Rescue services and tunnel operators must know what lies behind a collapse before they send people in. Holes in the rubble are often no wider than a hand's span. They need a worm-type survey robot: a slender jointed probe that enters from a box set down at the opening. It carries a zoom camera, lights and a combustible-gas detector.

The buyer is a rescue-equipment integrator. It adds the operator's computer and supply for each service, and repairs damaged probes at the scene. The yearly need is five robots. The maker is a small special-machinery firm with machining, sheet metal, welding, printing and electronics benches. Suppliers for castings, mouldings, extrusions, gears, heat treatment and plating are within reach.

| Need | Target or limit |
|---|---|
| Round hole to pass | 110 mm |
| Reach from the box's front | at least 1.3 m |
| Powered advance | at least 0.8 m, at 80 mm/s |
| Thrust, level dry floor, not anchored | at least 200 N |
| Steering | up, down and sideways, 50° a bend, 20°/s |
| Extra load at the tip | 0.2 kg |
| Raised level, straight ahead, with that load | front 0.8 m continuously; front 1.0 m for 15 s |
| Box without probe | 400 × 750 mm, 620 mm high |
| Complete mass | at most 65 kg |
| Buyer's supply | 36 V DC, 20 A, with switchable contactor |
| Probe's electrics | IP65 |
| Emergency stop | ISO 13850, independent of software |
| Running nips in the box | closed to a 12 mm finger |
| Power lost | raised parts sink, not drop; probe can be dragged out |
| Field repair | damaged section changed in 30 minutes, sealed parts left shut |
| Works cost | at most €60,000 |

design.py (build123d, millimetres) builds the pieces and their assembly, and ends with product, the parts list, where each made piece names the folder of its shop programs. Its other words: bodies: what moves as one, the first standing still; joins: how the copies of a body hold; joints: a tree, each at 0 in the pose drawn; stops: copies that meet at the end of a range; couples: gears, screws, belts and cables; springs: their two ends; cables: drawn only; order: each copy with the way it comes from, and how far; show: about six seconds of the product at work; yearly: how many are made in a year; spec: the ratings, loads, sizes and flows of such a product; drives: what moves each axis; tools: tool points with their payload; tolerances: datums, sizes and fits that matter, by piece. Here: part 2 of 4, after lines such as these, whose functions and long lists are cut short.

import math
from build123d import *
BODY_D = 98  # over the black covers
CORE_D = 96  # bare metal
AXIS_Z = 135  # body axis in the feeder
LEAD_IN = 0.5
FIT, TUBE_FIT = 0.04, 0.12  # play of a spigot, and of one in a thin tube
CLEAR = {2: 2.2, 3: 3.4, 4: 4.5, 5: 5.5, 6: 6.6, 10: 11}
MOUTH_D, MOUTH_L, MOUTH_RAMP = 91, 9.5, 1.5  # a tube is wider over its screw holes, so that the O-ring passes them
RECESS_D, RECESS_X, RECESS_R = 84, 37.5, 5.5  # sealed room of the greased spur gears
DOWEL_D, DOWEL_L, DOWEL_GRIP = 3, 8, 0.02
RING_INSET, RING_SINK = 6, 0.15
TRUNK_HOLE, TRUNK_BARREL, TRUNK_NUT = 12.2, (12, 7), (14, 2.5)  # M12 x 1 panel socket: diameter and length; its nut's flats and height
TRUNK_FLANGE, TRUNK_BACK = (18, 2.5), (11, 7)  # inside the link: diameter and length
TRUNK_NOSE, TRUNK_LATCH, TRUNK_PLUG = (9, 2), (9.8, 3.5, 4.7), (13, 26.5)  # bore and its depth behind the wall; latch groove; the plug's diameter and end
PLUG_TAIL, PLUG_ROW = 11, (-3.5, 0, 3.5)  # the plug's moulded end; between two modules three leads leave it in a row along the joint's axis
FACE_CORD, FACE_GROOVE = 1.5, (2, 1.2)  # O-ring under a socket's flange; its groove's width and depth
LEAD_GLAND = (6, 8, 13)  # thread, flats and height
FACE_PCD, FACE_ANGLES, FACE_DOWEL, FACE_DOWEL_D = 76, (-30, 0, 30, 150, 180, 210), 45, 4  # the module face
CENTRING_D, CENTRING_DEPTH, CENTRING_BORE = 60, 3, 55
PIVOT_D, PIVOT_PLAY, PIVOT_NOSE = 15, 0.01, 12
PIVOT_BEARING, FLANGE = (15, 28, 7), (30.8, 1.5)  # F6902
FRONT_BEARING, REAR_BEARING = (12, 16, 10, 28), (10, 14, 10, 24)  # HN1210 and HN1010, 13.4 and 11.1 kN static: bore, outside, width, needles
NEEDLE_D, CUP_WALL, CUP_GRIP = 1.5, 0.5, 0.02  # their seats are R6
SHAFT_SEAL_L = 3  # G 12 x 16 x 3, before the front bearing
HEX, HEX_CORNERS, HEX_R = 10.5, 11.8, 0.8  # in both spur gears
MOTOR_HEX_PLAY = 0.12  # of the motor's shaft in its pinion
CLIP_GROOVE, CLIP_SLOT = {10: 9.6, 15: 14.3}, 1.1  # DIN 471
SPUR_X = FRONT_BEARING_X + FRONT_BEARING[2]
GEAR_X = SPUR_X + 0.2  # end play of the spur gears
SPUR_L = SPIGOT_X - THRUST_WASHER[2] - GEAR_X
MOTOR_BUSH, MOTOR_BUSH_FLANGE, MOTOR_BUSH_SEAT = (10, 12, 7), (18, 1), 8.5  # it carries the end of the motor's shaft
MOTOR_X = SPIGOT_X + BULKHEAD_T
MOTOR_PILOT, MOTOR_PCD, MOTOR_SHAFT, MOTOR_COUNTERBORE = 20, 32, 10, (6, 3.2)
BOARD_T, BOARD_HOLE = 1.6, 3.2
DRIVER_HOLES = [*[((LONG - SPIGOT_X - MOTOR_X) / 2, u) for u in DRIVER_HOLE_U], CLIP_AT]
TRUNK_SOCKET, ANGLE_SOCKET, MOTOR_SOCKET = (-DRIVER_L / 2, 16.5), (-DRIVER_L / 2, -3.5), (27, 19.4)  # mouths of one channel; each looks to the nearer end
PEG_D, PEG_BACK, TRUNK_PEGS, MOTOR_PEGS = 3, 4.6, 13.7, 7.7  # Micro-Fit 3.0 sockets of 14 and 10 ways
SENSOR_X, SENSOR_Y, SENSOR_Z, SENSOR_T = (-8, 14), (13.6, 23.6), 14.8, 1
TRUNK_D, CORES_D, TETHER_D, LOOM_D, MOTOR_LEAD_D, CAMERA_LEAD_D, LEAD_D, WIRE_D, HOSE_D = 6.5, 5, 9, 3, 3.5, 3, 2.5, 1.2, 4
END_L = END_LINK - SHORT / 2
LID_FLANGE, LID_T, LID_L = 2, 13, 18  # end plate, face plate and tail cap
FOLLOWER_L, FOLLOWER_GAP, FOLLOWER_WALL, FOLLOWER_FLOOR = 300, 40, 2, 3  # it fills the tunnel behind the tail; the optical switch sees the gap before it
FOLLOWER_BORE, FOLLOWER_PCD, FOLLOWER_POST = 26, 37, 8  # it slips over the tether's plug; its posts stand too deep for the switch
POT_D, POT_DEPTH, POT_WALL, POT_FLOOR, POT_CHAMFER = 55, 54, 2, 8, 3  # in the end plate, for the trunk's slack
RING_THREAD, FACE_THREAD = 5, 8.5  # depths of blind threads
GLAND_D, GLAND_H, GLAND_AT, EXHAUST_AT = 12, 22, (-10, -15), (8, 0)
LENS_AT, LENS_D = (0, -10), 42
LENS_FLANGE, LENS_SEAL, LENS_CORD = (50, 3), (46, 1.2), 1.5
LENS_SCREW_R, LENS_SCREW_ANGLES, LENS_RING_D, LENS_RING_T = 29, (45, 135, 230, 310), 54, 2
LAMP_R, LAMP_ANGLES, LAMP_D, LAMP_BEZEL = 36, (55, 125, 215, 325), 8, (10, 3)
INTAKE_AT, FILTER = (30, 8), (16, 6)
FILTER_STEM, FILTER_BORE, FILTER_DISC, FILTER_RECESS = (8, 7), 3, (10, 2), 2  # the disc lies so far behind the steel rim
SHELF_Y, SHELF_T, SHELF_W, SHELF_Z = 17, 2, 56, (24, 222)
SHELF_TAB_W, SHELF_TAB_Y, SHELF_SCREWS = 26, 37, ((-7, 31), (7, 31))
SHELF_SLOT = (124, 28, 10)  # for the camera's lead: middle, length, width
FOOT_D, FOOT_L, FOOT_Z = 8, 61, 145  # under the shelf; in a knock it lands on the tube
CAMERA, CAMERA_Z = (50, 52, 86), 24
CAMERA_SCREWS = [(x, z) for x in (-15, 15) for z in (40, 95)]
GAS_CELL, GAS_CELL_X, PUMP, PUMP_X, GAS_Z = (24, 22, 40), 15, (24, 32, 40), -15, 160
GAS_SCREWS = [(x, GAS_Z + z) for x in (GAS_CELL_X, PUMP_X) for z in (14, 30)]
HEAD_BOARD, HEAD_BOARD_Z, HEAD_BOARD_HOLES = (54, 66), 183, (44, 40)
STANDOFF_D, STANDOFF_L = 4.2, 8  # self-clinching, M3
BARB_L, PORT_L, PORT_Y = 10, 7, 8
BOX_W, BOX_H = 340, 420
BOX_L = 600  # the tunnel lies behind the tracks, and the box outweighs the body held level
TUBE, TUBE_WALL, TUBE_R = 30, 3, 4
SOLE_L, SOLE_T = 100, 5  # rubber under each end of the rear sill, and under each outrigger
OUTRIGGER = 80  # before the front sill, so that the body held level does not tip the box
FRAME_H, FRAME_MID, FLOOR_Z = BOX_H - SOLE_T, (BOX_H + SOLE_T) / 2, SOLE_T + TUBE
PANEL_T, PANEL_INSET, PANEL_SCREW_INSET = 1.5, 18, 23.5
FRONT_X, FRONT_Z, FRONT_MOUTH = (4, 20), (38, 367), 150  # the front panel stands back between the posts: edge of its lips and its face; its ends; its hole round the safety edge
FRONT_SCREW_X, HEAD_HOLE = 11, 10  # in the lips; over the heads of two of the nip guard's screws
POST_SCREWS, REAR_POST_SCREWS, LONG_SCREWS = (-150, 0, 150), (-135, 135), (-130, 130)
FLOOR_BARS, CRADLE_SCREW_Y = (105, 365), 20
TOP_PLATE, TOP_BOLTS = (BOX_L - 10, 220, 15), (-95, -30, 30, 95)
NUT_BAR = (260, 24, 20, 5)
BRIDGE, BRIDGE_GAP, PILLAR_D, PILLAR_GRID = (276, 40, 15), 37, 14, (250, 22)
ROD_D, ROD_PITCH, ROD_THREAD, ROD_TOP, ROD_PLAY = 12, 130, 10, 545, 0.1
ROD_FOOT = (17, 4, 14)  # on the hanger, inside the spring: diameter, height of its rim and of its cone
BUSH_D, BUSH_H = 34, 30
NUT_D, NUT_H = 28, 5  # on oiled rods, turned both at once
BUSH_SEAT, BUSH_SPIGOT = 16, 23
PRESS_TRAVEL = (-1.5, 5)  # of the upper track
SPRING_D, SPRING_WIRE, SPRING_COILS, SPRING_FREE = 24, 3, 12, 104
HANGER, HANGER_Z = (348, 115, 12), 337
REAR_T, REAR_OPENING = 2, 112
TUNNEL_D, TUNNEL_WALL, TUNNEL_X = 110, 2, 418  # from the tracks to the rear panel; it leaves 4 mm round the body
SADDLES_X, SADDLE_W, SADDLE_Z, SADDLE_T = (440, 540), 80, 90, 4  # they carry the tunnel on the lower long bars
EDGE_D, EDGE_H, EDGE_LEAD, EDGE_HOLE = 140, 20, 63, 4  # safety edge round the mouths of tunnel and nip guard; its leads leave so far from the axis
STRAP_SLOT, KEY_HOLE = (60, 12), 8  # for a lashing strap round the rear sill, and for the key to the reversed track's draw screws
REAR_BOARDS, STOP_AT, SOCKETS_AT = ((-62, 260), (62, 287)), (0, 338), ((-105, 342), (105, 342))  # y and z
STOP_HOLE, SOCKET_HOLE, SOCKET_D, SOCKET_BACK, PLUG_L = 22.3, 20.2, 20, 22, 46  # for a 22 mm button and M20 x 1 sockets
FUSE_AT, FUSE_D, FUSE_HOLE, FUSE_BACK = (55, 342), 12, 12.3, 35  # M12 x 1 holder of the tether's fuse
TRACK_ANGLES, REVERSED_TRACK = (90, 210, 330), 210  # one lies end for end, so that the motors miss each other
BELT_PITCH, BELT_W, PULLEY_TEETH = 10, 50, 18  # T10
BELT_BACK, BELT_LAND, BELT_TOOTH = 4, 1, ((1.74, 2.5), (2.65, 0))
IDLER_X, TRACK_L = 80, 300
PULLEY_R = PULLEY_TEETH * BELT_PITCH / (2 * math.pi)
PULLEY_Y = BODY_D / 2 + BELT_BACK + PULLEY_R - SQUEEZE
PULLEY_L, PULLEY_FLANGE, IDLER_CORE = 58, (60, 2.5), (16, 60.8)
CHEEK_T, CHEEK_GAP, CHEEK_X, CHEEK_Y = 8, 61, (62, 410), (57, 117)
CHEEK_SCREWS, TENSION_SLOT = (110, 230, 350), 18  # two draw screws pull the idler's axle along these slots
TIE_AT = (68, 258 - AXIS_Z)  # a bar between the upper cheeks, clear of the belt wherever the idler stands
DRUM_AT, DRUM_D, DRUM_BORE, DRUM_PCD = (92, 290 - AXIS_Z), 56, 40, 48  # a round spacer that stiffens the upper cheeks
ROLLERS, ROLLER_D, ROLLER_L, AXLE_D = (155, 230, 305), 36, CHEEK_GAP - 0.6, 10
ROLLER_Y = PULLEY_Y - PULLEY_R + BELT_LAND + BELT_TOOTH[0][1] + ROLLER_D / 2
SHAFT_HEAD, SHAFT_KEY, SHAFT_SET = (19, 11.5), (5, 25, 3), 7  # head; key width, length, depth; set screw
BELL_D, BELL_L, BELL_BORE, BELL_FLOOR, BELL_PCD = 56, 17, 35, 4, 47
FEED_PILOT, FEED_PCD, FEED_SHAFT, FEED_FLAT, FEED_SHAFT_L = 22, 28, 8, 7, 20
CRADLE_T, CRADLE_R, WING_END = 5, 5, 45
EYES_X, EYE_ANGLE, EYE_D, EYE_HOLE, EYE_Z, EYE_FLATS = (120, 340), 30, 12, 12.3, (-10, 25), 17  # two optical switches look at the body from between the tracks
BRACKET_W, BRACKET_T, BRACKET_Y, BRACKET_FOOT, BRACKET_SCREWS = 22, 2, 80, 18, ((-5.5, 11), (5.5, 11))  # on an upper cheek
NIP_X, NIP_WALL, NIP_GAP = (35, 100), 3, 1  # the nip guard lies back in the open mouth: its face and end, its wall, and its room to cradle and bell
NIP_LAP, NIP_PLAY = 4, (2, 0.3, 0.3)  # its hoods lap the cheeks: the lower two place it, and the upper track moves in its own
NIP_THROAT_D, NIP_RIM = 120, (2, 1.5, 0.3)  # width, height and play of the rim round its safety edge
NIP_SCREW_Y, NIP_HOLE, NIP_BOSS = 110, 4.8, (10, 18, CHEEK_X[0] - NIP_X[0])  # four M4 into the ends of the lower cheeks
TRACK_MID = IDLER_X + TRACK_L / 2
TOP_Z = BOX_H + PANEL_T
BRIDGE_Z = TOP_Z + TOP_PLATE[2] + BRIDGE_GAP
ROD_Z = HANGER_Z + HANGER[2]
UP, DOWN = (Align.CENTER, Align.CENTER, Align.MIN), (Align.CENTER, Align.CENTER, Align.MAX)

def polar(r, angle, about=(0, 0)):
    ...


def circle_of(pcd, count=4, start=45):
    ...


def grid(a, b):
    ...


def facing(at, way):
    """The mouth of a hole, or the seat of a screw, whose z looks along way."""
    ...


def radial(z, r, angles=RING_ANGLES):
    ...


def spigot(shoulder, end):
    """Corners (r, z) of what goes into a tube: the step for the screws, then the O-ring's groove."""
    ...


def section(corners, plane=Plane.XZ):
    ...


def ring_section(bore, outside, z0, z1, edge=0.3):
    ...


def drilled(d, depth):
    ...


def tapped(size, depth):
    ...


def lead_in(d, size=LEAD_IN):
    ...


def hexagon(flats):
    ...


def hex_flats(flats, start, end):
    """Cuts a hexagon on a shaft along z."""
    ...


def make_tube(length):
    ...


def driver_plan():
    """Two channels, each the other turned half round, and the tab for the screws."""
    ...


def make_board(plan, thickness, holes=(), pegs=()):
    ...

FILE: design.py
def make_driver_board():
    pegs = [(x - math.copysign(PEG_BACK, x), y + s * apart / 2) for (x, y), apart in ((TRUNK_SOCKET, TRUNK_PEGS), (MOTOR_SOCKET, MOTOR_PEGS)) for s in (-1, 1)]
    return make_board(driver_plan(), BOARD_T, DRIVER_HOLES, [(s * x, s * y) for x, y in pegs for s in (-1, 1)])


def angle_board_plan():
    """It lies upside down in its housing: its y is the knuckle's -y."""
    with BuildSketch() as plan:
        with Locations((sum(SENSOR_X) / 2, -sum(SENSOR_Y) / 2)):
            RectangleRounded(SENSOR_X[1] - SENSOR_X[0], SENSOR_Y[1] - SENSOR_Y[0], 1)
    return plan.sketch


def make_angle_board():
    return make_board(angle_board_plan(), SENSOR_T)


# Head and tail

END_TUBE_L = END_L - 2 * LID_FLANGE
POT_Z = POT_DEPTH + POT_FLOOR
LAMPS = [polar(LAMP_R, a) for a in LAMP_ANGLES]
FOLLOWER_SCREWS = circle_of(FOLLOWER_PCD, 3, 0)
LENS_SCREWS = [polar(LENS_SCREW_R, a, LENS_AT) for a in LENS_SCREW_ANGLES]
SHELF_STANDOFFS = [facing((x, SHELF_Y + SHELF_T, HEAD_BOARD_Z + z), (0, 1, 0)) for x, z in grid(*HEAD_BOARD_HOLES)]
UNIT_SCREWS = [*CAMERA_SCREWS, *GAS_SCREWS, (0, FOOT_Z)]


def lid_section(centred=False):
    """Of the plates that close a tube; a centred one has the module face's recess and the pot."""
    face, back = [(0, 0)], [(0, LID_T)]
    if centred:
        face = [(0, POT_DEPTH), (POT_D / 2, POT_DEPTH), (POT_D / 2, CENTRING_DEPTH, LEAD_IN), (CENTRING_D / 2, CENTRING_DEPTH), (CENTRING_D / 2, 0, LEAD_IN)]
        back = [(POT_D / 2 + POT_WALL, LID_T), (POT_D / 2 + POT_WALL, POT_Z, POT_CHAMFER), (0, POT_Z)]
    return [*face, (CORE_D / 2, 0, LEAD_IN), (CORE_D / 2, LID_FLANGE), *spigot(LID_FLANGE, LID_L), (RECESS_D / 2, LID_L), (RECESS_D / 2, LID_T), *back]


def lid_holes():
    return radial(LID_FLANGE + RING_INSET, MOUTH_D / 2)


def make_end_plate():
    with BuildPart() as plate:
        revolve(section(lid_section(centred=True)), Axis.Z)
        with Locations(*lid_holes()):
            tapped(3, RING_THREAD)
        with Locations((0, 0, POT_Z)):
            with Locations(GLAND_AT):
                drilled(GLAND_D, POT_FLOOR)
            with Locations(EXHAUST_AT):
                drilled(5, POT_FLOOR)
        with Locations(*[facing((*polar(FACE_PCD / 2, a), 0), (0, 0, -1)) for a in FACE_ANGLES]):
            tapped(4, FACE_THREAD)
        with Locations(facing((*polar(FACE_PCD / 2, 180 - FACE_DOWEL), 0), (0, 0, -1))):
            drilled(FACE_DOWEL_D, DOWEL_L / 2 + 2)
    return plate.part


def make_tail_cap():
    with BuildPart() as cap:
        revolve(section(lid_section()), Axis.Z)
        with Locations(*lid_holes()):
            tapped(3, RING_THREAD)
        with Locations((0, 0, LID_T)):
            drilled(SOCKET_D, LID_T)
        with Locations(facing((0, 0, 0), (0, 0, -1))):
            drilled(SOCKET_D + 2 * FACE_GROOVE[0], FACE_GROOVE[1])
        with Locations(*[facing((x, y, 0), (0, 0, -1)) for x, y in FOLLOWER_SCREWS]):
            tapped(4, FACE_THREAD)
    return cap.part


def follower_section():
    r, inside, floor = CORE_D / 2, CORE_D / 2 - FOLLOWER_WALL, FOLLOWER_GAP + FOLLOWER_FLOOR
    return [(FOLLOWER_BORE / 2, FOLLOWER_GAP), (r, FOLLOWER_GAP, 2), (r, FOLLOWER_L, 1), (inside, FOLLOWER_L), (inside, floor), (FOLLOWER_BORE / 2, floor)]


def make_follower():
    """It stands on the tail cap with three posts, and keeps hands out of the tunnel when the tail has left it."""
    with BuildPart() as follower:
        revolve(section(follower_section()), Axis.Z)
        with Locations(*FOLLOWER_SCREWS):
            Cylinder(FOLLOWER_POST / 2, FOLLOWER_GAP + FOLLOWER_FLOOR, align=UP)
        with Locations(*FOLLOWER_SCREWS):
            Cylinder(CLEAR[4] / 2, FOLLOWER_GAP + FOLLOWER_FLOOR, align=UP, mode=Mode.SUBTRACT)
    return follower.part


def make_face_plate():
    with BuildPart() as plate:
        revolve(section(lid_section()), Axis.Z)
        with Locations(*lid_holes()):
            tapped(3, RING_THREAD)
        with Locations((0, 0, LID_T)):
            with Locations(LENS_AT):
                drilled(LENS_D, LID_T)
                drilled(*LENS_FLANGE)
                drilled(LENS_SEAL[0], LENS_FLANGE[1] + LENS_SEAL[1])
            with Locations(*LAMPS):
                drilled(LAMP_D, LID_T)
            with Locations(INTAKE_AT):
                drilled(FILTER_STEM[0], LID_T)
            with Locations(*LENS_SCREWS, *SHELF_SCREWS):
                tapped(3, 6)
    return plate.part


def window_section():
    step = LID_T - LENS_FLANGE[1]
    return [(0, 0), (LENS_D / 2 - 0.1, 0, 0.3), (LENS_D / 2 - 0.1, step), (LENS_FLANGE[0] / 2 - 0.1, step, 0.3), (LENS_FLANGE[0] / 2 - 0.1, LID_T), (0, LID_T)]


def make_window():
    with BuildPart() as window:
        revolve(section(window_section()), Axis.Z)
    return window.part


def window_ring_plan():
    with BuildSketch() as plan:
        Circle(LENS_RING_D / 2)
        with Locations(*[polar(LENS_SCREW_R, a) for a in LENS_SCREW_ANGLES]):
            Circle(3.7)
        Circle(LENS_D / 2, mode=Mode.SUBTRACT)
        with Locations(*[polar(LENS_SCREW_R, a) for a in LENS_SCREW_ANGLES]):
            Circle(CLEAR[3] / 2, mode=Mode.SUBTRACT)
    return plan.sketch


def make_window_ring():
    with BuildPart() as ring:
        extrude(window_ring_plan(), amount=LENS_RING_T)
    return ring.part


def shelf_plan(front):
    """The shelf from above, across and back, with its neck drawn forward to front."""
    with BuildSketch() as plan:
        with Locations((0, SHELF_Z[0])):
            RectangleRounded(SHELF_W, SHELF_Z[1] - SHELF_Z[0], 3, align=(Align.CENTER, Align.MIN))
        with Locations((0, front)):
            Rectangle(SHELF_TAB_W, SHELF_Z[0] - front, align=(Align.CENTER, Align.MIN))
        with Locations((0, SHELF_SLOT[0])):
            SlotOverall(*SHELF_SLOT[1:], rotation=90, mode=Mode.SUBTRACT)
        with Locations(*UNIT_SCREWS):
            Circle(CLEAR[3] / 2, mode=Mode.SUBTRACT)
    return plan.sketch


def make_shelf():
    heel = (SHELF_Y + 2 * SHELF_T, LID_T + 2 * SHELF_T)
    with BuildPart() as shelf:
        extrude(Plane.XZ.offset(-SHELF_Y) * shelf_plan(heel[1]), amount=-SHELF_T)
        with BuildSketch(Plane.YZ):
            with Locations(heel):
                Circle(2 * SHELF_T)
                Circle(SHELF_T, mode=Mode.SUBTRACT)
                Rectangle(2 * SHELF_T, 2 * SHELF_T, align=(Align.MAX, Align.MAX), mode=Mode.INTERSECT)
            with Locations((heel[0], LID_T)):
                Rectangle(SHELF_TAB_Y - heel[0], SHELF_T, align=(Align.MIN, Align.MIN))
        extrude(amount=SHELF_TAB_W / 2, both=True)
        with Locations(*[(x, y, LID_T + SHELF_T) for x, y in SHELF_SCREWS]):
            drilled(CLEAR[3], SHELF_T)
        with Locations(*SHELF_STANDOFFS):
            drilled(STANDOFF_D, SHELF_T)
    return shelf.part


def foot_section():
    return [(0, -FOOT_L), (FOOT_D / 2, -FOOT_L, LEAD_IN), (FOOT_D / 2, 0, LEAD_IN), (0, 0)]


def make_shelf_foot():
    with BuildPart() as foot:
        revolve(section(foot_section()), Axis.Z)
        tapped(3, 6)
    return foot.part


def head_board_plan():
    with BuildSketch() as plan:
        RectangleRounded(*HEAD_BOARD, 2)
    return plan.sketch


def make_head_board():
    return make_board(head_board_plan(), BOARD_T, grid(*HEAD_BOARD_HOLES))


def make_end_tube():
    return make_tube(END_TUBE_L)


# Feeder frame: each tube lies along z about its middle, with +x toward the outside of the box, or up in a floor bar

PANEL_LAP = PANEL_SCREW_INSET - TUBE / 2
FRAME_TUBES = {  # length outside, mitred, holes as (place, way, tap size or None for a bolt's way through)
    "post": (FRAME_H, True, [((TUBE / 2, -PANEL_LAP, z), (1, 0, 0), 3) for z in POST_SCREWS] + [((-TUBE / 2, TUBE / 2 - FRONT_SCREW_X, z), (-1, 0, 0), 3) for z in REAR_POST_SCREWS]),
    "rear post": (FRAME_H, True, [((TUBE / 2, -PANEL_LAP, z), (1, 0, 0), 3) for z in POST_SCREWS] + [((-PANEL_LAP, TUBE / 2, z), (0, 1, 0), 3) for z in REAR_POST_SCREWS]),
    "top bar": (BOX_W, True, [((TUBE / 2, 0, z), (1, 0, 0), None) for z in TOP_BOLTS]),
    "sill": (BOX_W, True, []),
    "outrigger": (OUTRIGGER, False, []),
    "long bar": (BOX_L - 2 * TUBE, False, [((TUBE / 2, -PANEL_LAP, z), (1, 0, 0), 3) for z in LONG_SCREWS]),
    "floor bar": (BOX_W - 2 * TUBE, False, [((TUBE / 2, 0, z), (1, 0, 0), 3) for z in (-CRADLE_SCREW_Y, CRADLE_SCREW_Y)]),
}


def make_frame_tube(kind):
    length, mitred, holes = FRAME_TUBES[kind]
    with BuildPart() as tube:
        with BuildSketch():
            RectangleRounded(TUBE, TUBE, TUBE_R)
            RectangleRounded(TUBE - 2 * TUBE_WALL, TUBE - 2 * TUBE_WALL, TUBE_R - TUBE_WALL, mode=Mode.SUBTRACT)
        extrude(amount=length / 2, both=True)
        for end in (-1, 1) if mitred else ():
            split(bisect_by=Plane(origin=(TUBE / 2, 0, end * length / 2), z_dir=(1, 0, -end)))
        for at, way, size in holes:
            with Locations(facing(at, way)):
                drilled(size or CLEAR[6], TUBE_WALL + 0.5 if size else TUBE)
    return tube.part


def make_post():
    return make_frame_tube("post")


def make_rear_post():
    return make_frame_tube("rear post")


def make_top_bar():
    return make_frame_tube("top bar")


def make_sill():
    return make_frame_tube("sill")


def make_long_bar():
    return make_frame_tube("long bar")


def make_floor_bar():
    return make_frame_tube("floor bar")


def make_outrigger():
    return make_frame_tube("outrigger")


def sole_plan():
    with BuildSketch() as plan:
        RectangleRounded(TUBE - 2 * TUBE_R, SOLE_L, 3)
    return plan.sketch


def make_sole():
    with BuildPart() as sole:
        extrude(sole_plan(), amount=SOLE_T)
    return sole.part


SIDE_SCREWS = [(s * (BOX_L / 2 - PANEL_SCREW_INSET), z) for s in (-1, 1) for z in POST_SCREWS] + [(x, s * (FRAME_H / 2 - PANEL_SCREW_INSET)) for s in (-1, 1) for x in LONG_SCREWS]
REAR_SCREWS = [(s * (BOX_W / 2 - PANEL_SCREW_INSET), FRAME_MID + z) for s in (-1, 1) for z in REAR_POST_SCREWS]
FRONT_SCREWS = [facing((FRONT_SCREW_X, s * (BOX_W / 2 - TUBE - PANEL_T), FRAME_MID + z), (0, -s, 0)) for s in (-1, 1) for z in REAR_POST_SCREWS]
REAR_STANDOFFS = [(y + a, z - b) for y, z in REAR_BOARDS for a, b in DRIVER_HOLES]
TOP_SCREWS = [(s * (BOX_L - TUBE) / 2, y) for s in (-1, 1) for y in TOP_BOLTS]
RODS = [(-ROD_PITCH / 2, 0), (ROD_PITCH / 2, 0)]
TOP_RODS, TOP_PILLARS = ([(x + TRACK_MID - BOX_L / 2, y) for x, y in places] for places in (RODS, grid(*PILLAR_GRID)))  # from the middle of the box


def panel_plan(length, width, holes, middle=(0, 0)):
    with BuildSketch() as plan:
        with Locations(middle):
            RectangleRounded(length, width, 3)
        for d, places in holes:
            with Locations(*places):
                Circle(d / 2, mode=Mode.SUBTRACT)
    return plan.sketch


def side_panel_plan():
    return panel_plan(BOX_L - 2 * PANEL_INSET, FRAME_H - 2 * PANEL_INSET, [(CLEAR[3], SIDE_SCREWS)])


def roof_plan():
    return panel_plan(BOX_L - 2 * TUBE_R, BOX_W - 2 * TUBE_R, [(CLEAR[6], TOP_SCREWS), (SPRING_D + 4, TOP_RODS)])


def rear_panel_plan():
    keys = [polar(s * CHEEK_Z, REVERSED_TRACK + 90, polar(PULLEY_Y, REVERSED_TRACK, (0, AXIS_Z))) for s in (-1, 1)]
    holes = [(CLEAR[3], REAR_SCREWS), (STOP_HOLE, [STOP_AT]), (SOCKET_HOLE, SOCKETS_AT), (FUSE_HOLE, [FUSE_AT]), (REAR_OPENING, [(0, AXIS_Z)]), (EDGE_HOLE, [(0, AXIS_Z + EDGE_LEAD)]), (KEY_HOLE, keys)]
    with BuildSketch() as plan:
        add(panel_plan(BOX_W - 2 * PANEL_INSET, FRAME_H - 2 * PANEL_INSET, holes, (0, FRAME_MID)))
        with Locations((0, FLOOR_Z + STRAP_SLOT[1] / 2)):
            SlotOverall(*STRAP_SLOT, mode=Mode.SUBTRACT)
    return plan.sketch


def make_side_panel():
    with BuildPart() as panel:
        extrude(side_panel_plan(), amount=PANEL_T)
    return panel.part


def make_roof():
    with BuildPart() as roof:
        extrude(roof_plan(), amount=PANEL_T)
    return roof.part


def make_rear_panel():
    with BuildPart() as panel:
        extrude(rear_panel_plan(), amount=REAR_T)
        with Locations(*[(y, z, REAR_T) for y, z in REAR_STANDOFFS]):
            drilled(STANDOFF_D, REAR_T)
    return panel.part


def front_holes():
    """With their diameters: round the safety edge, for the keys to the draw screws, and over two heads of the nip guard's screws."""
    beside = lambda r, angle: [polar(s * CHEEK_Z, angle + 90, polar(r, angle, (0, AXIS_Z))) for s in (-1, 1)]
    keys = [at for angle in TRACK_ANGLES if angle != REVERSED_TRACK for at in beside(PULLEY_Y, angle)]
    return [(FRONT_MOUTH, [(0, AXIS_Z)]), (KEY_HOLE, keys), (HEAD_HOLE, beside(NIP_SCREW_Y, REVERSED_TRACK))]


def make_front_panel():
    """Its lips are bent forward and lie on the posts."""
    (edge, face), width = FRONT_X, BOX_W - 2 * TUBE
    with BuildPart() as panel:
        with BuildSketch(Plane.XY.offset(FRONT_Z[0])):
            with Locations((face + PANEL_T, 0)):
                RectangleRounded(width, width, 2 * PANEL_T, align=(Align.MAX, Align.CENTER))
            with Locations((face, 0)):
                RectangleRounded(width, width - 2 * PANEL_T, PANEL_T, align=(Align.MAX, Align.CENTER), mode=Mode.SUBTRACT)
            with Locations((edge, 0)):
                Rectangle(width, width, align=(Align.MAX, Align.CENTER), mode=Mode.SUBTRACT)
        extrude(amount=FRONT_Z[1] - FRONT_Z[0])
        for d, places in front_holes():
            with Locations(*[facing((face, y, z), (-1, 0, 0)) for y, z in places]):
                drilled(d, PANEL_T)
        with Locations(*FRONT_SCREWS):
            drilled(CLEAR[3], PANEL_T)
    return panel.part


def make_tunnel():
    with BuildPart() as tunnel:
        with BuildSketch(Plane.YZ.offset(TUNNEL_X)):
            Circle(TUNNEL_D / 2)
            Circle(TUNNEL_D / 2 - TUNNEL_WALL, mode=Mode.SUBTRACT)
        extrude(amount=BOX_L + REAR_T - TUNNEL_X)
    return tunnel.part


def saddle_plan():
    foot = SOLE_T + TUBE_R
    with BuildSketch() as plan:
        with Locations((0, foot)):
            Rectangle(BOX_W - 2 * TUBE, TUBE - 2 * TUBE_R, align=(Align.CENTER, Align.MIN))
            Rectangle(SADDLE_W, SADDLE_Z - foot, align=(Align.CENTER, Align.MIN))
        fillet([v for v in plan.vertices() if abs(v.X) < SADDLE_W], 5)
        with Locations((0, AXIS_Z)):
            Circle(TUNNEL_D / 2, mode=Mode.SUBTRACT)
    return plan.sketch


def make_tunnel_saddle():
    with BuildPart() as saddle:
        extrude(saddle_plan(), amount=SADDLE_T)
    return saddle.part


def make_nut_bar():
    with BuildPart() as bar:
        with BuildSketch(Plane.YZ):
            RectangleRounded(*NUT_BAR[1:])
        extrude(amount=NUT_BAR[0] / 2, both=True)
        with Locations(*[(x, 0, NUT_BAR[2] / 2) for x in TOP_BOLTS]):
            drilled(6, NUT_BAR[2])
    return bar.part


def make_top_plate():
    with BuildPart() as plate:
        Box(*TOP_PLATE, align=UP)
        with Locations((0, 0, TOP_PLATE[2])):
            with Locations(*TOP_SCREWS):
                drilled(CLEAR[6], TOP_PLATE[2])
            with Locations(*TOP_PILLARS):
                drilled(6, TOP_PLATE[2])
            with Locations(*TOP_RODS):
                drilled(BUSH_SEAT, TOP_PLATE[2])
                lead_in(BUSH_SEAT)
    return plate.part


def make_bridge():
    with BuildPart() as bridge:
        Box(*BRIDGE, align=UP)
        with Locations((0, 0, BRIDGE[2])):
            with Locations(*grid(*PILLAR_GRID)):
                drilled(CLEAR[6], BRIDGE[2])
            with Locations(*RODS):
                drilled(ROD_THREAD + 0.5, BRIDGE[2])
    return bridge.part


def pillar_section():
    return ring_section(CLEAR[6], PILLAR_D, 0, BRIDGE_GAP, LEAD_IN)


def make_pillar():
    with BuildPart() as pillar:
        revolve(section(pillar_section()), Axis.Z)
    return pillar.part

def bush_section():
    seat = (BUSH_SEAT + 0.04) / 2
    return [(ROD_D / 2, -BUSH_SPIGOT, LEAD_IN), (seat, -BUSH_SPIGOT, LEAD_IN), (seat, 0), (BUSH_D / 2, 0, LEAD_IN), (BUSH_D / 2, BUSH_H, 1), (ROD_D / 2, BUSH_H, LEAD_IN)]


def make_guide_bush():
    with BuildPart() as bush:
        revolve(section(bush_section()), Axis.Z)
    return bush.part


def rod_section():
    r, shoulder, top = (ROD_D - ROD_PLAY) / 2, BRIDGE_Z - PRESS_TRAVEL[1] - ROD_Z, ROD_TOP - ROD_Z
    foot, rim, cone = ROD_FOOT
    return [(0, 0), (foot / 2, 0, LEAD_IN), (foot / 2, rim), (r, cone), (r, shoulder, 0.2), (ROD_THREAD / 2, shoulder), (ROD_THREAD / 2, top, 1.2), (0, top)]


def make_guide_rod():
    with BuildPart() as rod:
        revolve(section(rod_section()), Axis.Z)
        with Locations(facing((0, 0, 0), (0, 0, -1))):
            tapped(6, 12)
    return rod.part


def knurled_nut_section():
    return ring_section(ROD_THREAD, NUT_D, 0, NUT_H, LEAD_IN)


def make_knurled_nut():
    with BuildPart() as nut:
        revolve(section(knurled_nut_section()), Axis.Z)
    return nut.part


def make_press_spring():
    with BuildPart() as spring:
        Cylinder(SPRING_D / 2, TOP_Z - ROD_Z, align=UP)
        Cylinder(SPRING_D / 2 - SPRING_WIRE, TOP_Z - ROD_Z, align=UP, mode=Mode.SUBTRACT)
    return spring.part


# Tracks

CHEEK_Z, TRACK_W = (CHEEK_GAP + CHEEK_T) / 2, CHEEK_GAP + 2 * CHEEK_T
HANGER_SCREWS = [(x - TRACK_MID, s * CHEEK_Z) for x in CHEEK_SCREWS for s in (-1, 1)]
BELL_SCREWS = [(IDLER_X + TRACK_L + x, PULLEY_Y + y) for x, y in circle_of(BELL_PCD)]
DRAW_HOLE = facing((CHEEK_X[0], PULLEY_Y, CHEEK_T / 2), (-1, 0, 0))
NIP_THREADS = [facing((x, NIP_SCREW_Y, CHEEK_T / 2), (s, 0, 0)) for x, s in zip(CHEEK_X, (-1, 1))]  # in both ends of a lower cheek
DRUM_SCREWS = circle_of(DRUM_PCD, 2, 0)
TIES = [(TIE_AT, 5), *[((DRUM_AT[0] + x, DRUM_AT[1] + y), 4) for x, y in DRUM_SCREWS]]  # screws through the upper cheeks: place and size
EYE_THREADS = [(x + dx, BRACKET_Y + y) for x in EYES_X for dx, y in BRACKET_SCREWS]
EYE_REACH = BRACKET_Y * math.cos(math.radians(EYE_ANGLE)) - TRACK_W / 2 * math.sin(math.radians(EYE_ANGLE))  # from the bracket's bend
EYE_SEAT = Rot(-EYE_ANGLE, 0, 0) * Pos(0, -EYE_REACH)


def make_hanger():
    with BuildPart() as hanger:
        with Locations((sum(CHEEK_X) / 2 - TRACK_MID, 0)):
            Box(*HANGER, align=UP)
        with Locations((0, 0, HANGER[2])):
            with Locations(*HANGER_SCREWS):
                drilled(CLEAR[4], HANGER[2])
            with Locations(*RODS):
                drilled(CLEAR[6], HANGER[2])
    return hanger.part


def tension_slot_plan():
    with BuildSketch() as plan:
        with Locations((IDLER_X, PULLEY_Y)):
            SlotOverall(TENSION_SLOT, AXLE_D)
    return plan.sketch


def make_cheek(top, ties=(), threads=(), ends=()):
    """A track's side plate; it serves on either side of the belt."""
    with BuildPart() as cheek:
        with Locations((CHEEK_X[0], CHEEK_Y[0])):
            Box(CHEEK_X[1] - CHEEK_X[0], top - CHEEK_Y[0], CHEEK_T, align=Align.MIN)
        extrude(tension_slot_plan(), amount=CHEEK_T, mode=Mode.SUBTRACT)
        with Locations(*[facing((IDLER_X + TRACK_L, PULLEY_Y, z), (0, 0, z - 1)) for z in (0, CHEEK_T)]):
            drilled(PIVOT_BEARING[1], CHEEK_T)
            lead_in(PIVOT_BEARING[1])
        with Locations((0, 0, CHEEK_T)):
            with Locations(*[(x, ROLLER_Y) for x in ROLLERS]):
                drilled(CLEAR[5], CHEEK_T)
            for at, size in ties:
                with Locations(at):
                    drilled(CLEAR[size], CHEEK_T)
            with Locations(*BELL_SCREWS):
                drilled(4, CHEEK_T)
            for at in threads:
                with Locations(at):
                    drilled(3, CHEEK_T)
        with Locations(DRAW_HOLE):
            drilled(CLEAR[4], IDLER_X - CHEEK_X[0])
        with Locations(*[facing((x, top, CHEEK_T / 2), (0, 1, 0)) for x in CHEEK_SCREWS], *ends):
            tapped(4, 10)
    return cheek.part


def make_lower_cheek():
    return make_cheek(CHEEK_Y[1], ends=NIP_THREADS)


def make_upper_cheek():
    return make_cheek(HANGER_Z - AXIS_Z, TIES, EYE_THREADS)


def cheek_spacer_section():
    return ring_section(DRUM_BORE, DRUM_D, -CHEEK_GAP / 2, CHEEK_GAP / 2)


def drum_threads(length=CHEEK_GAP):
    return [facing((x, y, s * length / 2), (0, 0, s)) for s in (1, -1) for x, y in DRUM_SCREWS]


def make_cheek_spacer():
    with BuildPart() as spacer:
        revolve(section(cheek_spacer_section()), Axis.Z)
        with Locations(*drum_threads()):
            tapped(4, 10)
    return spacer.part


def make_switch_bracket():
    """Its foot lies on z = 0, and its leg is bent up to face the body."""
    with BuildPart() as bracket:
        with BuildSketch(Plane.YZ):
            with BuildLine():
                FilletPolyline(polar(EYE_REACH + BRACKET_W / 2, 180 - EYE_ANGLE), (0, 0), (BRACKET_FOOT, 0), radius=2 * BRACKET_T)
                offset(amount=BRACKET_T, side=Side.LEFT)
            make_face()
        extrude(amount=BRACKET_W / 2, both=True)
        with Locations(*[(x, y, BRACKET_T) for x, y in BRACKET_SCREWS]):
            drilled(CLEAR[3], BRACKET_T)
        with Locations(EYE_SEAT * Pos(0, 0, BRACKET_T)):
            drilled(EYE_HOLE, BRACKET_T)
    return bracket.part


def cradle_line():
    """The upper face of the cradle's +y half: the middle of its floor, the corner, the wing's end."""
    floor, angle = FLOOR_Z + CRADLE_T, TRACK_ANGLES[2]
    seat = polar(CHEEK_Y[1], angle, (0, AXIS_Z))
    down = (seat[1] - floor) / math.sin(math.radians(angle + 90))
    return (0, floor), polar(-down, angle + 90, seat), polar(WING_END, angle + 90, seat)


def cradle_holes():
    """With their diameters."""
    wings = [TRACKS[k] * facing((x, CHEEK_Y[1], s * CHEEK_Z), (0, -1, 0)) for k in (1, 2) for x in CHEEK_SCREWS for s in (-1, 1)]
    return [(Pos(x, s * CRADLE_SCREW_Y, FLOOR_Z + CRADLE_T), CLEAR[3]) for x in FLOOR_BARS for s in (-1, 1)] + [(at, CLEAR[4]) for at in wings]


def make_cradle():
    _, corner, end = cradle_line()
    with BuildPart() as cradle:
        with BuildSketch(Plane.YZ.offset(CHEEK_X[0])):
            with BuildLine():
                FilletPolyline((-end[0], end[1]), (-corner[0], corner[1]), corner, end, radius=CRADLE_R)
                offset(amount=CRADLE_T, side=Side.RIGHT)
            make_face()
        extrude(amount=CHEEK_X[1] - CHEEK_X[0], dir=(1, 0, 0))
        for at, d in cradle_holes():
            with Locations(at):
                drilled(d, CRADLE_T)
    return cradle.part


def hoods_plan(wall=0):
    """The room round the three tracks' noses, seen along the body; with wall, the hoods' outline."""
    reach = CHEEK_Y[1] + NIP_GAP + wall
    with BuildSketch() as plan:
        for angle, play in zip(TRACK_ANGLES, NIP_PLAY):
            with Locations(polar(reach / 2, angle)):
                RectangleRounded(reach, TRACK_W + 2 * (play + wall), NIP_GAP + wall, rotation=angle)
    return plan.sketch


def make_nip_guard():
    """A hood shuts in each track's nose, and the throat's three staves close the nips from the side."""
    face, bore, (rim_w, rim_h, rim_play) = Plane(frame((NIP_X[0], 0, AXIS_Z), (0, 1, 0), (1, 0, 0))), TUNNEL_D - 2 * TUNNEL_WALL, NIP_RIM
    with BuildPart() as guard:
        extrude(face * hoods_plan(NIP_WALL), amount=CHEEK_X[0] + NIP_LAP - NIP_X[0])
        extrude(face.offset(NIP_WALL) * hoods_plan(), amount=CHEEK_X[0], mode=Mode.SUBTRACT)
        chamfer(guard.edges().group_by(Axis.X)[0] + guard.edges().group_by(Axis.X)[-1], LEAD_IN)
        with Locations(*NIP_SEATS):
            with Locations((-CHEEK_T / 2, 0)):
                Box(*NIP_BOSS, align=(Align.MIN, Align.CENTER, Align.MIN))
            Cylinder(NIP_HOLE / 2, NIP_BOSS[2], align=UP, mode=Mode.SUBTRACT)
        with Locations(*each(HOODS, [(CHEEK_X[0] - NIP_GAP, CHEEK_Y[1] - 2 * NIP_GAP, 0)])):
            Box(2 * NIP_LAP, 3 * NIP_WALL, BODY_D, align=(Align.MIN, Align.MIN, Align.CENTER), mode=Mode.SUBTRACT)  # the roofs end before cradle and tie bar
        with Locations(PULLEYS[TRACK_ANGLES.index(REVERSED_TRACK)]):
            Cylinder(BELL_D / 2 + NIP_GAP, FEED_Z, align=UP, mode=Mode.SUBTRACT)
        with BuildSketch(face):
            Circle(NIP_THROAT_D / 2)
            Circle(bore / 2, mode=Mode.SUBTRACT)
            with Locations(*[Rot(0, 0, a) for a in TRACK_ANGLES]):
                Rectangle(NIP_THROAT_D, CHEEK_GAP, align=(Align.MIN, Align.CENTER), mode=Mode.SUBTRACT)
        extrude(amount=NIP_X[1] - NIP_X[0])
        chamfer(guard.edges().filter_by(GeomType.CIRCLE).group_by(Axis.X)[-1].group_by(SortBy.RADIUS)[0], NIP_WALL)
        with Locations(face.offset(NIP_WALL)):
            Cylinder(EDGE_D / 2 + rim_w, NIP_WALL + rim_h, align=DOWN)
        with Locations(face):
            drilled(EDGE_D + rim_play, rim_h)
        with BuildSketch(face):
            Circle(bore / 2)
            with Locations((0, -EDGE_LEAD)):
                Circle(EDGE_HOLE / 2)
            with Locations(*[Rot(0, 0, a) * Pos(PULLEY_Y, s * CHEEK_Z) for a in TRACK_ANGLES if a != REVERSED_TRACK for s in (-1, 1)]):
                Circle(KEY_HOLE / 2)
        extrude(amount=NIP_X[1] - NIP_X[0], mode=Mode.SUBTRACT)
    return guard.part


def roller_section():
    return ring_section(AXLE_D, ROLLER_D, -ROLLER_L / 2, ROLLER_L / 2, LEAD_IN)


def make_roller():
    with BuildPart() as roller:
        revolve(section(roller_section()), Axis.Z)
    return roller.part


def axle_section(length=CHEEK_GAP):
    r = AXLE_D / 2 - 0.05
    return [(0, -length / 2), (r, -length / 2, LEAD_IN), (r, length / 2, LEAD_IN), (0, length / 2)]


def make_axle():
    with BuildPart() as axle:
        revolve(section(axle_section()), Axis.Z)
        with Locations(*[facing((0, 0, s * CHEEK_GAP / 2), (0, 0, s)) for s in (-1, 1)]):
            tapped(5, 10)
    return axle.part


def draw_threads():
    return [facing((-AXLE_D / 2, 0, s * CHEEK_Z), (-1, 0, 0)) for s in (-1, 1)]


def make_idler_axle():
    with BuildPart() as axle:
        revolve(section(axle_section(TRACK_W)), Axis.Z)
        with Locations(*draw_threads()):
            drilled(4, AXLE_D)
    return axle.part


SHAFT_Z = PULLEY_L / 2 + PIVOT_BEARING[2]  # outer face of each bearing
FEED_Z = CHEEK_GAP / 2 + CHEEK_T + BELL_L  # face of the feed motor


def drive_shaft_section():
    r, top, groove = (PIVOT_D - PIVOT_PLAY) / 2, SHAFT_Z + SHAFT_HEAD[1], CLIP_GROOVE[15] / 2
    floor, end = FEED_Z - FEED_SHAFT_L - 3, -SHAFT_Z - CLIP_SLOT - 2
    return [(0, end), (r, end, LEAD_IN), (r, -SHAFT_Z - CLIP_SLOT), (groove, -SHAFT_Z - CLIP_SLOT), (groove, -SHAFT_Z), (r, -SHAFT_Z), (r, SHAFT_Z),
            (SHAFT_HEAD[0] / 2, SHAFT_Z), (SHAFT_HEAD[0] / 2, top, LEAD_IN), (FEED_SHAFT / 2, top, LEAD_IN), (FEED_SHAFT / 2, floor), (0, floor)]


def key_plan():
    with BuildSketch() as plan:
        SlotOverall(SHAFT_KEY[1], SHAFT_KEY[0], rotation=90)
    return plan.sketch


def make_drive_shaft():
    with BuildPart() as shaft:
        revolve(section(drive_shaft_section()), Axis.Z)
        extrude(Plane.YZ.offset(PIVOT_D / 2 - SHAFT_KEY[2]) * key_plan(), amount=PIVOT_D, mode=Mode.SUBTRACT)
        with Locations(facing((SHAFT_HEAD[0] / 2, 0, SHAFT_Z + SHAFT_SET), (1, 0, 0))):
            drilled(4, SHAFT_HEAD[0] / 2)
    return shaft.part


def bell_section():
    return [(BELL_BORE / 2, 0, LEAD_IN), (BELL_D / 2, 0, LEAD_IN), (BELL_D / 2, BELL_L, LEAD_IN), (FEED_PILOT / 2, BELL_L, LEAD_IN),
            (FEED_PILOT / 2, BELL_L - BELL_FLOOR), (BELL_BORE / 2, BELL_L - BELL_FLOOR)]


def make_motor_bell():
    with BuildPart() as bell:
        revolve(section(bell_section()), Axis.Z)
        with Locations((0, 0, BELL_L)):
            with Locations(*circle_of(BELL_PCD)):
                drilled(CLEAR[4], BELL_L)
            with Locations(*circle_of(FEED_PCD)):
                drilled(CLEAR[3], BELL_FLOOR)
        with Locations(facing((BELL_D / 2, 0, SHAFT_Z + SHAFT_SET + BELL_L - FEED_Z), (1, 0, 0))):
            drilled(5, BELL_D / 2)  # for the key to the set screw
    return bell.part


# Bought parts

SOCKET_KEYS = {"cap": {2: 1.5, 3: 2.5, 4: 3, 5: 4, 6: 5}, "low": {3: 2, 4: 2.5, 5: 3, 6: 4}}


def hex_socket(flats, top, depth):
    extrude(Pos(0, 0, top) * hexagon(flats), amount=-depth, mode=Mode.SUBTRACT)


def make_cap_screw(d, length):
    head = {2: 3.8, 3: 5.5, 4: 7, 5: 8.5, 6: 10}[d]
    with BuildPart() as screw:
        revolve(section([(0, -length), (d / 2, -length, 0.12 * d), (d / 2, 0), (head / 2, 0), (head / 2, d, 0.1 * d), (0, d)]), Axis.Z)
        hex_socket(SOCKET_KEYS["cap"][d], d, 0.55 * d)
    return screw.part


def make_button_screw(d, length):
    head, high = {3: 5.7, 4: 7.6, 5: 9.5, 6: 10.5}[d], 0.55 * d
    with BuildPart() as screw:
        with BuildSketch(Plane.XZ):
            with BuildLine():
                Polyline((0.4 * d, high), (0, high), (0, -length), (0.38 * d, -length), (d / 2, 0.12 * d - length), (d / 2, 0), (head / 2, 0), (head / 2, 0.15 * high))
                RadiusArc((head / 2, 0.15 * high), (0.4 * d, high), -0.6 * head)
            make_face()
        revolve(axis=Axis.Z)
        hex_socket(SOCKET_KEYS["low"][d], high, 0.6 * high)
    return screw.part


def make_sunk_screw(d, length):
    with BuildPart() as screw:
        revolve(section([(0, -length), (d / 2, -length, 0.1 * d), (d / 2, -0.62 * d), (1.12 * d, 0), (0, 0)]), Axis.Z)
        hex_socket(SOCKET_KEYS["low"][d], 0, 0.44 * d)
    return screw.part


def make_set_screw(d, length):
    with BuildPart() as screw:
        revolve(section([(0, -length), (d / 2, -length, 0.12 * d), (d / 2, 0), (0, 0)]), Axis.Z)
        hex_socket(d / 2, 0, d / 2)
    return screw.part


def make_tapping_screw(d, length):
    with BuildPart() as screw:
        revolve(section([(0, -length), (0.1 * d, -length), (d / 2, 0.8 * d - length), (d / 2, 0), (0.95 * d, 0), (0.95 * d, 0.83 * d, 0.3 * d), (0, 0.83 * d)]), Axis.Z)
        with Locations((0, 0, 0.83 * d)):
            with PolarLocations(0, 2, angular_range=180):
                Box(d, 0.2 * d, d, mode=Mode.SUBTRACT)
    return screw.part


def make_dowel(d):
    with BuildPart() as dowel:
        Cylinder(d / 2, DOWEL_L, align=UP)
        chamfer(dowel.edges().filter_by(GeomType.CIRCLE), 0.1 * d)
    return dowel.part


def make_ring(bore, outside, length):
    """A washer, spacer or magnet."""
    with BuildPart() as ring:
        Cylinder(outside / 2, length, align=UP)
        Cylinder(bore / 2, length, align=UP, mode=Mode.SUBTRACT)
    return ring.part


def make_inner_ring(bore, outside, width):
    with BuildPart() as ring:
        revolve(section(ring_section(bore, bore + 0.32 * (outside - bore), 0, width)), Axis.Z)
    return ring.part


def make_outer_ring(bore, outside, width, flange=None):
    """With its balls and seals, which stand back from the faces."""
    race, seal = bore / 2 + 0.16 * (outside - bore) + 0.05, outside / 2 - 0.13 * (outside - bore)
    rim = [(flange[0] / 2, 0), (flange[0] / 2, flange[1]), (outside / 2, flange[1])] if flange else [(outside / 2, 0, 0.3)]
    with BuildPart() as ring:
        revolve(section([(race, 0.3), (seal, 0.3), (seal, 0), *rim, (outside / 2, width, 0.3), (seal, width), (seal, width - 0.3), (race, width - 0.3)]), Axis.Z)
    return ring.part


def make_circlip(shaft):
    inner, (lug, band) = CLIP_GROOVE[shaft] / 2, {10: (3.3, 1.8), 15: (3.6, 2.2)}[shaft]
    with BuildPart() as clip:
        with BuildSketch():
            with Locations((0, 0.2 * band)):
                Circle(inner + 0.8 * band)
            Rectangle(8.4, inner + lug, align=(Align.CENTER, Align.MAX))
            Circle(inner + lug, mode=Mode.INTERSECT)
            Circle(inner, mode=Mode.SUBTRACT)
            Rectangle(2.4, 2 * (inner + lug), align=(Align.CENTER, Align.MAX), mode=Mode.SUBTRACT)
            with Locations(*[polar(inner + lug - 1.5, 270 + s * 160 / (inner + lug - 1.5)) for s in (-1, 1)]):
                Circle(0.75, mode=Mode.SUBTRACT)
        extrude(amount=1)
    return clip.part


def make_needle_cup(bore, outside, width, _):
    with BuildPart() as cup:
        Cylinder(outside / 2, width)
        fillet(cup.edges().filter_by(GeomType.CIRCLE), 0.8 * CUP_WALL)
        Cylinder(outside / 2 - CUP_WALL, width - 2 * CUP_WALL, mode=Mode.SUBTRACT)
        Cylinder(bore / 2 + 0.2 * NEEDLE_D, width, mode=Mode.SUBTRACT)
    return cup.part


def make_needles(bore, _, width, count):
    """A full complement; the grease that holds them until the shaft is in is drawn as a ring"""
    middle, room = (bore + NEEDLE_D) / 2, width - 2 * CUP_WALL
    with BuildPart() as needles:
        Cylinder(middle + 0.25 * NEEDLE_D, room - 0.2)
        Cylinder(middle - 0.2 * NEEDLE_D, room, mode=Mode.SUBTRACT)
        with PolarLocations(middle, count):
            Cylinder(NEEDLE_D / 2 - 0.01, room - 0.4 * NEEDLE_D - 0.6)
    return needles.part


def make_shaft_seal():
    lip, r = FRONT_BEARING[0] / 2, FRONT_BEARING[1] / 2
    with BuildPart() as seal:
        revolve(section([(lip + 0.6, 0), (r, 0, 0.3), (r, SHAFT_SEAL_L), (lip + 0.6, SHAFT_SEAL_L), (lip, 1.8), (lip, 1.2)]), Axis.Z)
    return seal.part


def make_trunk_socket():
    """It goes through the knuckle's wall from the link, and its nut draws the flange on to an O-ring."""
    (d, front), (flange, thick), (body, back), (bore, floor), (latch, start, end), (width, depth) = TRUNK_BARREL, TRUNK_FLANGE, TRUNK_BACK, TRUNK_NOSE, TRUNK_LATCH, FACE_GROOVE
    with BuildPart() as socket:
        revolve(section([(0, -back), (body / 2, -back, LEAD_IN), (body / 2, -thick), (flange / 2, -thick), (flange / 2, 0), (d / 2 + width, 0), (d / 2 + width, -depth), (d / 2, -depth),
                         (d / 2, front, LEAD_IN), (bore / 2, front, LEAD_IN), (bore / 2, end), (latch / 2, end), (latch / 2, start), (bore / 2, start), (bore / 2, -floor), (0, -floor)]), Axis.Z)
    return socket.part


def make_trunk_plug():
    """Keyed; pulling its sleeve draws the latches in. Key, sleeve and sprung latches are drawn as one solid"""
    (d, end), front, (_, start, catch) = TRUNK_PLUG, TRUNK_BARREL[1], TRUNK_LATCH
    nose, latch, tip = (TRUNK_NOSE[0] - FIT) / 2, (TRUNK_LATCH[0] - FIT) / 2, 0.1 - TRUNK_NOSE[1]
    with BuildPart() as plug:
        revolve(section([(0, front), (nose - 0.6, front), (nose - 0.6, tip), (nose, tip, 0.3), (nose, start), (latch, catch - 0.3), (latch, catch), (nose, catch), (nose, front), (d / 2, front, LEAD_IN),
                         (d / 2, end - 6), (PLUG_TAIL / 2, end), (0, end)]), Axis.Z)
    return plug.part


def make_lead_gland():
    d, flats, height = LEAD_GLAND
    with BuildPart() as gland:
        revolve(section([(0, -5), (d / 2, -5, LEAD_IN), (d / 2, height, LEAD_IN), (0, height)]), Axis.Z)
        extrude(hexagon(flats), amount=3)
        extrude(Pos(0, 0, 5) * hexagon(flats), amount=height - 6)
        Cylinder(LEAD_D / 2, 3 * height, mode=Mode.SUBTRACT)
    return gland.part


def make_motor_bush():
    (bore, outside, length), (flange, thick) = MOTOR_BUSH, MOTOR_BUSH_FLANGE
    with BuildPart() as bush:
        revolve(section([(bore / 2, thick - length), (outside / 2, thick - length, 0.4), (outside / 2, 0), (flange / 2, 0), (flange / 2, thick), (bore / 2, thick, 0.8)]), Axis.Z)
    return bush.part


def make_gear_motor(stack, pilot, pcd, shaft):
    """Its face is z = 0 and the shaft points to -z."""
    with BuildPart() as motor:
        z = 0
        for d, length in stack:
            revolve(section([(0, z), (d / 2, z, 0.5), (d / 2, z + length, 0.5), (0, z + length)]), Axis.Z)
            z += length
        Cylinder((pilot - FIT) / 2, 2.5, align=DOWN)
        Cylinder(shaft / 2 + 0.05, 14, mode=Mode.SUBTRACT)
        with Locations(*circle_of(pcd)):
            Cylinder(1.5, 7, align=UP, mode=Mode.SUBTRACT)
    return motor.part


def make_joint_motor_shaft():
    """With the hexagon for its pinion; its end runs in the bush."""
    seat, r = GEAR_X - MOTOR_X, MOTOR_SHAFT / 2 - 0.015
    end = SPUR_X - MOTOR_X - MOTOR_BUSH[2]
    with BuildPart() as shaft:
        revolve(section([(0, end), (r, end, LEAD_IN), (r, seat), (HEX_CORNERS / 2, seat, LEAD_IN), (HEX_CORNERS / 2, seat + SPUR_L), (6, seat + SPUR_L), (6, 7), (0, 7)]), Axis.Z)
        hex_flats(HEX - MOTOR_HEX_PLAY, seat, seat + SPUR_L)
    return shaft.part


def make_feed_motor_shaft():
    with BuildPart() as shaft:
        revolve(section([(0, -FEED_SHAFT_L), (FEED_SHAFT / 2 - 0.01, -FEED_SHAFT_L, 0.4), (FEED_SHAFT / 2 - 0.01, 7), (0, 7)]), Axis.Z)
        with Locations((FEED_FLAT - FEED_SHAFT / 2, 0, -FEED_SHAFT_L)):
            Box(FEED_SHAFT, FEED_SHAFT, 15, align=(Align.MIN, Align.CENTER, Align.MIN), mode=Mode.SUBTRACT)
    return shaft.part


def make_key():
    with BuildPart() as key:
        extrude(key_plan(), amount=SHAFT_KEY[0])
    return key.part


def make_pulley(bore, keyed):
    r, face = PULLEY_R - BELT_LAND, PULLEY_L - 2 * PULLEY_FLANGE[1]
    with BuildPart() as pulley:
        with BuildSketch():
            Circle(r)
            with PolarLocations(r, PULLEY_TEETH):
                Polygon((0.3, 3.1), (-2.8, 1.8), (-2.8, -1.8), (0.3, -3.1), align=None, mode=Mode.SUBTRACT)
        extrude(amount=face / 2, both=True)
        with Locations(*[(0, 0, s * (face + PULLEY_FLANGE[1]) / 2) for s in (-1, 1)]):
            Cylinder(PULLEY_FLANGE[0] / 2, PULLEY_FLANGE[1])
        with BuildSketch(*[Plane.XY.offset(z) for z in (-PULLEY_L / 2, PULLEY_L / 2 - 0.5)]):
            Circle(PULLEY_FLANGE[0] / 2)
            Circle(SHAFT_HEAD[0] / 2, mode=Mode.SUBTRACT)
        extrude(amount=0.5, mode=Mode.SUBTRACT)  # only the hub bears on the bearings
        Cylinder(bore / 2, PULLEY_L, mode=Mode.SUBTRACT)
        if keyed:
            Box(bore / 2 + 2.3, SHAFT_KEY[0] + 0.02, PULLEY_L, align=(Align.MIN, Align.CENTER, Align.CENTER), mode=Mode.SUBTRACT)
    return pulley.part


def on_belt(s, h):
    """The point s along the pitch line from the top of the idler, and h outside it."""
    lap, s = divmod(s, TRACK_L + math.pi * PULLEY_R)
    x, y = (s, PULLEY_R + h) if s < TRACK_L else polar(PULLEY_R + h, 90 - math.degrees((s - TRACK_L) / PULLEY_R), (TRACK_L, 0))
    return (TRACK_L - x, -y) if lap else (x, y)


def make_belt():
    tooth = [(-u, h) for u, h in BELT_TOOTH[::-1]] + list(BELT_TOOTH)
    with BuildPart() as belt:
        with BuildSketch():
            with Locations((TRACK_L / 2, 0)):
                SlotCenterToCenter(TRACK_L, 2 * (PULLEY_R + BELT_BACK))
            Polygon(*[on_belt((k + 0.5) * BELT_PITCH + u, -BELT_LAND - h) for k in range(PULLEY_TEETH + 2 * TRACK_L // BELT_PITCH) for u, h in tooth][::-1], align=None, mode=Mode.SUBTRACT)
        extrude(amount=BELT_W / 2, both=True)
    return belt.part


def make_gland():
    with BuildPart() as gland:
        revolve(section([(0, -8), (GLAND_D / 2, -8), (GLAND_D / 2, 5.5), (8.4, 5.5), (8.4, 16), (7.9, 17.5), (6, GLAND_H), (0, GLAND_H)]), Axis.Z)
        extrude(hexagon(15), amount=3.5)
        Cylinder(TRUNK_D / 2, 3 * GLAND_H, mode=Mode.SUBTRACT)
    return gland.part


def make_barb(d):
    with BuildPart() as barb:
        revolve(section([(0, -4), (d / 2, -4, 0.4), (d / 2, 0), (1.5, 0), (1.5, BARB_L), (0, BARB_L)]), Axis.Z)
        extrude(hexagon(d + 2), amount=3)
        Cylinder(1, 3 * BARB_L, mode=Mode.SUBTRACT)
    return barb.part


def make_blanking_plug():
    with BuildPart() as plug:
        revolve(section([(0, -4), (2.5, -4, 0.4), (2.5, 0), (4, 0), (4, 3, 0.5), (0, 3)]), Axis.Z)
        hex_socket(2.5, 3, 2.5)
    return plug.part


FILTER_SEAT = FILTER[1] - FILTER_RECESS - FILTER_DISC[1]


def make_filter():
    """A steel cup, whose rim takes the knocks; it has two flats for the spanner."""
    (d, height), (stem, length) = FILTER, FILTER_STEM
    with BuildPart() as body:
        revolve(section([(FILTER_BORE / 2, FILTER_SEAT, 1), (FILTER_BORE / 2, -length), (stem / 2, -length, LEAD_IN), (stem / 2, 0), (d / 2, 0), (d / 2, height, 1), (FILTER_DISC[0] / 2, height),
                         (FILTER_DISC[0] / 2, FILTER_SEAT)]), Axis.Z)
        Box(d - 2, 2 * d, 2 * d, mode=Mode.INTERSECT)
    return body.part


def make_filter_disc():
    with BuildPart() as disc:
        with Locations((0, 0, FILTER_SEAT)):
            Cylinder(FILTER_DISC[0] / 2, FILTER_DISC[1], align=UP)
    return disc.part


def make_lamp():
    with BuildPart() as lamp:
        revolve(section([(0, -LID_T), (LAMP_D / 2, -LID_T, 0.5), (LAMP_D / 2, 0), (LAMP_BEZEL[0] / 2, 0), (LAMP_BEZEL[0] / 2, LAMP_BEZEL[1], 0.5), (3.5, LAMP_BEZEL[1]), (3.5, 1), (0, 1)]), Axis.Z)
    return lamp.part


def make_lamp_lens():
    with BuildPart() as lens:
        with Locations((0, 0, 1)):
            Cylinder(3.5, LAMP_BEZEL[1], align=UP)
        fillet(lens.edges().sort_by(Axis.Z)[-1], 0.9)
    return lens.part


def make_o_ring(bore, cord):
    with BuildPart() as seal:
        Torus((bore + cord) / 2, cord / 2)
    return seal.part


def make_camera():
    with BuildPart() as camera:
        with BuildSketch(Plane.XY.offset(CAMERA_Z)):
            with Locations((0, SHELF_Y)):
                RectangleRounded(*CAMERA[:2], 4, align=(Align.CENTER, Align.MAX))
        extrude(amount=CAMERA[2])
        with Locations((*LENS_AT, CAMERA_Z)):
            Cylinder(LENS_D / 2 - 2, CAMERA_Z - LID_T - 3, align=DOWN)
        with Locations(*[facing((x, SHELF_Y, z), (0, 1, 0)) for x, z in CAMERA_SCREWS]):
            drilled(3, 6)
    return camera.part


def make_gas_unit(size, x, ports):
    """The gas cell or the pump, hanging under the shelf; ports are (height, end)."""
    with BuildPart() as unit:
        with BuildSketch(Plane.XY.offset(GAS_Z)):
            with Locations((x, SHELF_Y)):
                RectangleRounded(*size[:2], 3, align=(Align.CENTER, Align.MAX))
        extrude(amount=size[2])
        with Locations(*[facing((x, y, GAS_Z + size[2] * (end > 0)), (0, 0, end)) for y, end in ports]):
            Cylinder(1.5, PORT_L, align=UP)
        with Locations(*[facing((a, SHELF_Y, z), (0, 1, 0)) for a, z in GAS_SCREWS if a == x]):
            drilled(3, 6)
    return unit.part


def make_stop_body():
    with BuildPart() as body:
        revolve(section([(0, -13), (11, -13), (11, 0), (14.75, 0), (14.75, 11, 1), (9.15, 11), (9.15, 5), (0, 5)]), Axis.Z)
    return body.part


def make_stop_head():
    with BuildPart() as head:
        revolve(section([(0, 10), (9, 10), (9, 20), (20, 20, 1), (20, 39), (0, 39)]), Axis.Z)
        fillet(head.edges().filter_by(GeomType.CIRCLE).sort_by(Axis.Z)[-1], 9)
    return head.part


def make_stop_nut():
    with BuildPart() as nut:
        with BuildSketch(Plane.XY.offset(-REAR_T)):
            Circle(14.5)
            with PolarLocations(14.5, 12):
                Circle(1.45, mode=Mode.SUBTRACT)
            Circle(11, mode=Mode.SUBTRACT)
        extrude(amount=-6)
    return nut.part


def make_stop_contacts():
    with BuildPart() as contacts:
        with Locations((0, 0, -13)):
            Box(29.5, 29.5, 6, align=DOWN)
            Box(20, 38, 34, align=DOWN)
    return contacts.part


def make_socket():
    """It goes through the panel from outside, terminals first."""
    r = SOCKET_D / 2
    with BuildPart() as socket:
        revolve(section([(0, -SOCKET_BACK), (8.5, -SOCKET_BACK), (8.5, -12), (r, -12, 0.5), (r, 0), (13, 0), (13, 2.5), (r, 2.5), (r, 13), (8.5, 13), (8.5, 2), (0, 2)]), Axis.Z)
    return socket.part


def make_fuse_holder():
    """With its screw cap, through which the fuse comes out."""
    with BuildPart() as holder:
        revolve(section([(0, -FUSE_BACK), (5, -FUSE_BACK, 1), (5, -10), (FUSE_D / 2, -10, 0.5), (FUSE_D / 2, 0), (8, 0), (8, 3, 0.5), (6.5, 3), (6.5, 12, 1), (0, 12)]), Axis.Z)
    return holder.part


def make_panel_nut(d, flats, height=4):
    with BuildPart() as nut:
        extrude(hexagon(flats), amount=height)
        Cylinder(d / 2, height, align=UP, mode=Mode.SUBTRACT)
    return nut.part


def make_safety_edge():
    """A hollow rubber bead with a chain of contacts in it, which a touch opens; it is drawn solid"""
    with BuildPart() as edge:
        Cylinder(EDGE_D / 2, EDGE_H, align=UP)
        Cylinder(TUNNEL_D / 2 - TUNNEL_WALL, EDGE_H, align=UP, mode=Mode.SUBTRACT)
        fillet(edge.edges().group_by(Axis.Z)[-1], 8)
    return edge.part


def make_optical_switch():
    """It looks along -z."""
    with BuildPart() as switch:
        revolve(section([(0, EYE_Z[0] + 0.5), (4.5, EYE_Z[0] + 0.5), (4.5, EYE_Z[0]), (EYE_D / 2, EYE_Z[0], 0.5), (EYE_D / 2, EYE_Z[1], 1), (0, EYE_Z[1])]), Axis.Z)
    return switch.part


def make_plug():
    with BuildPart() as plug:
        revolve(section([(0, 2), (8.4, 2), (8.4, 13), (SOCKET_D / 2, 13), (SOCKET_D / 2, 4), (12, 4), (12, 18, 1), (9, 18), (9, 38), (TETHER_D / 2 + 2, PLUG_L), (0, PLUG_L)]), Axis.Z)
    return plug.part


# Places

JOINTS, LINKS, ENDS, FACE_FORKS = range(1, 9), range(1, 5), (1, 8), (1, 2, 4, 6, 8)
ALONG = Location(Plane(origin=(0, 0, 0), x_dir=(0, 0, -1), z_dir=(1, 0, 0)))  # a knuckle's pinion shaft
OVER = Rot(180, 0, 0)
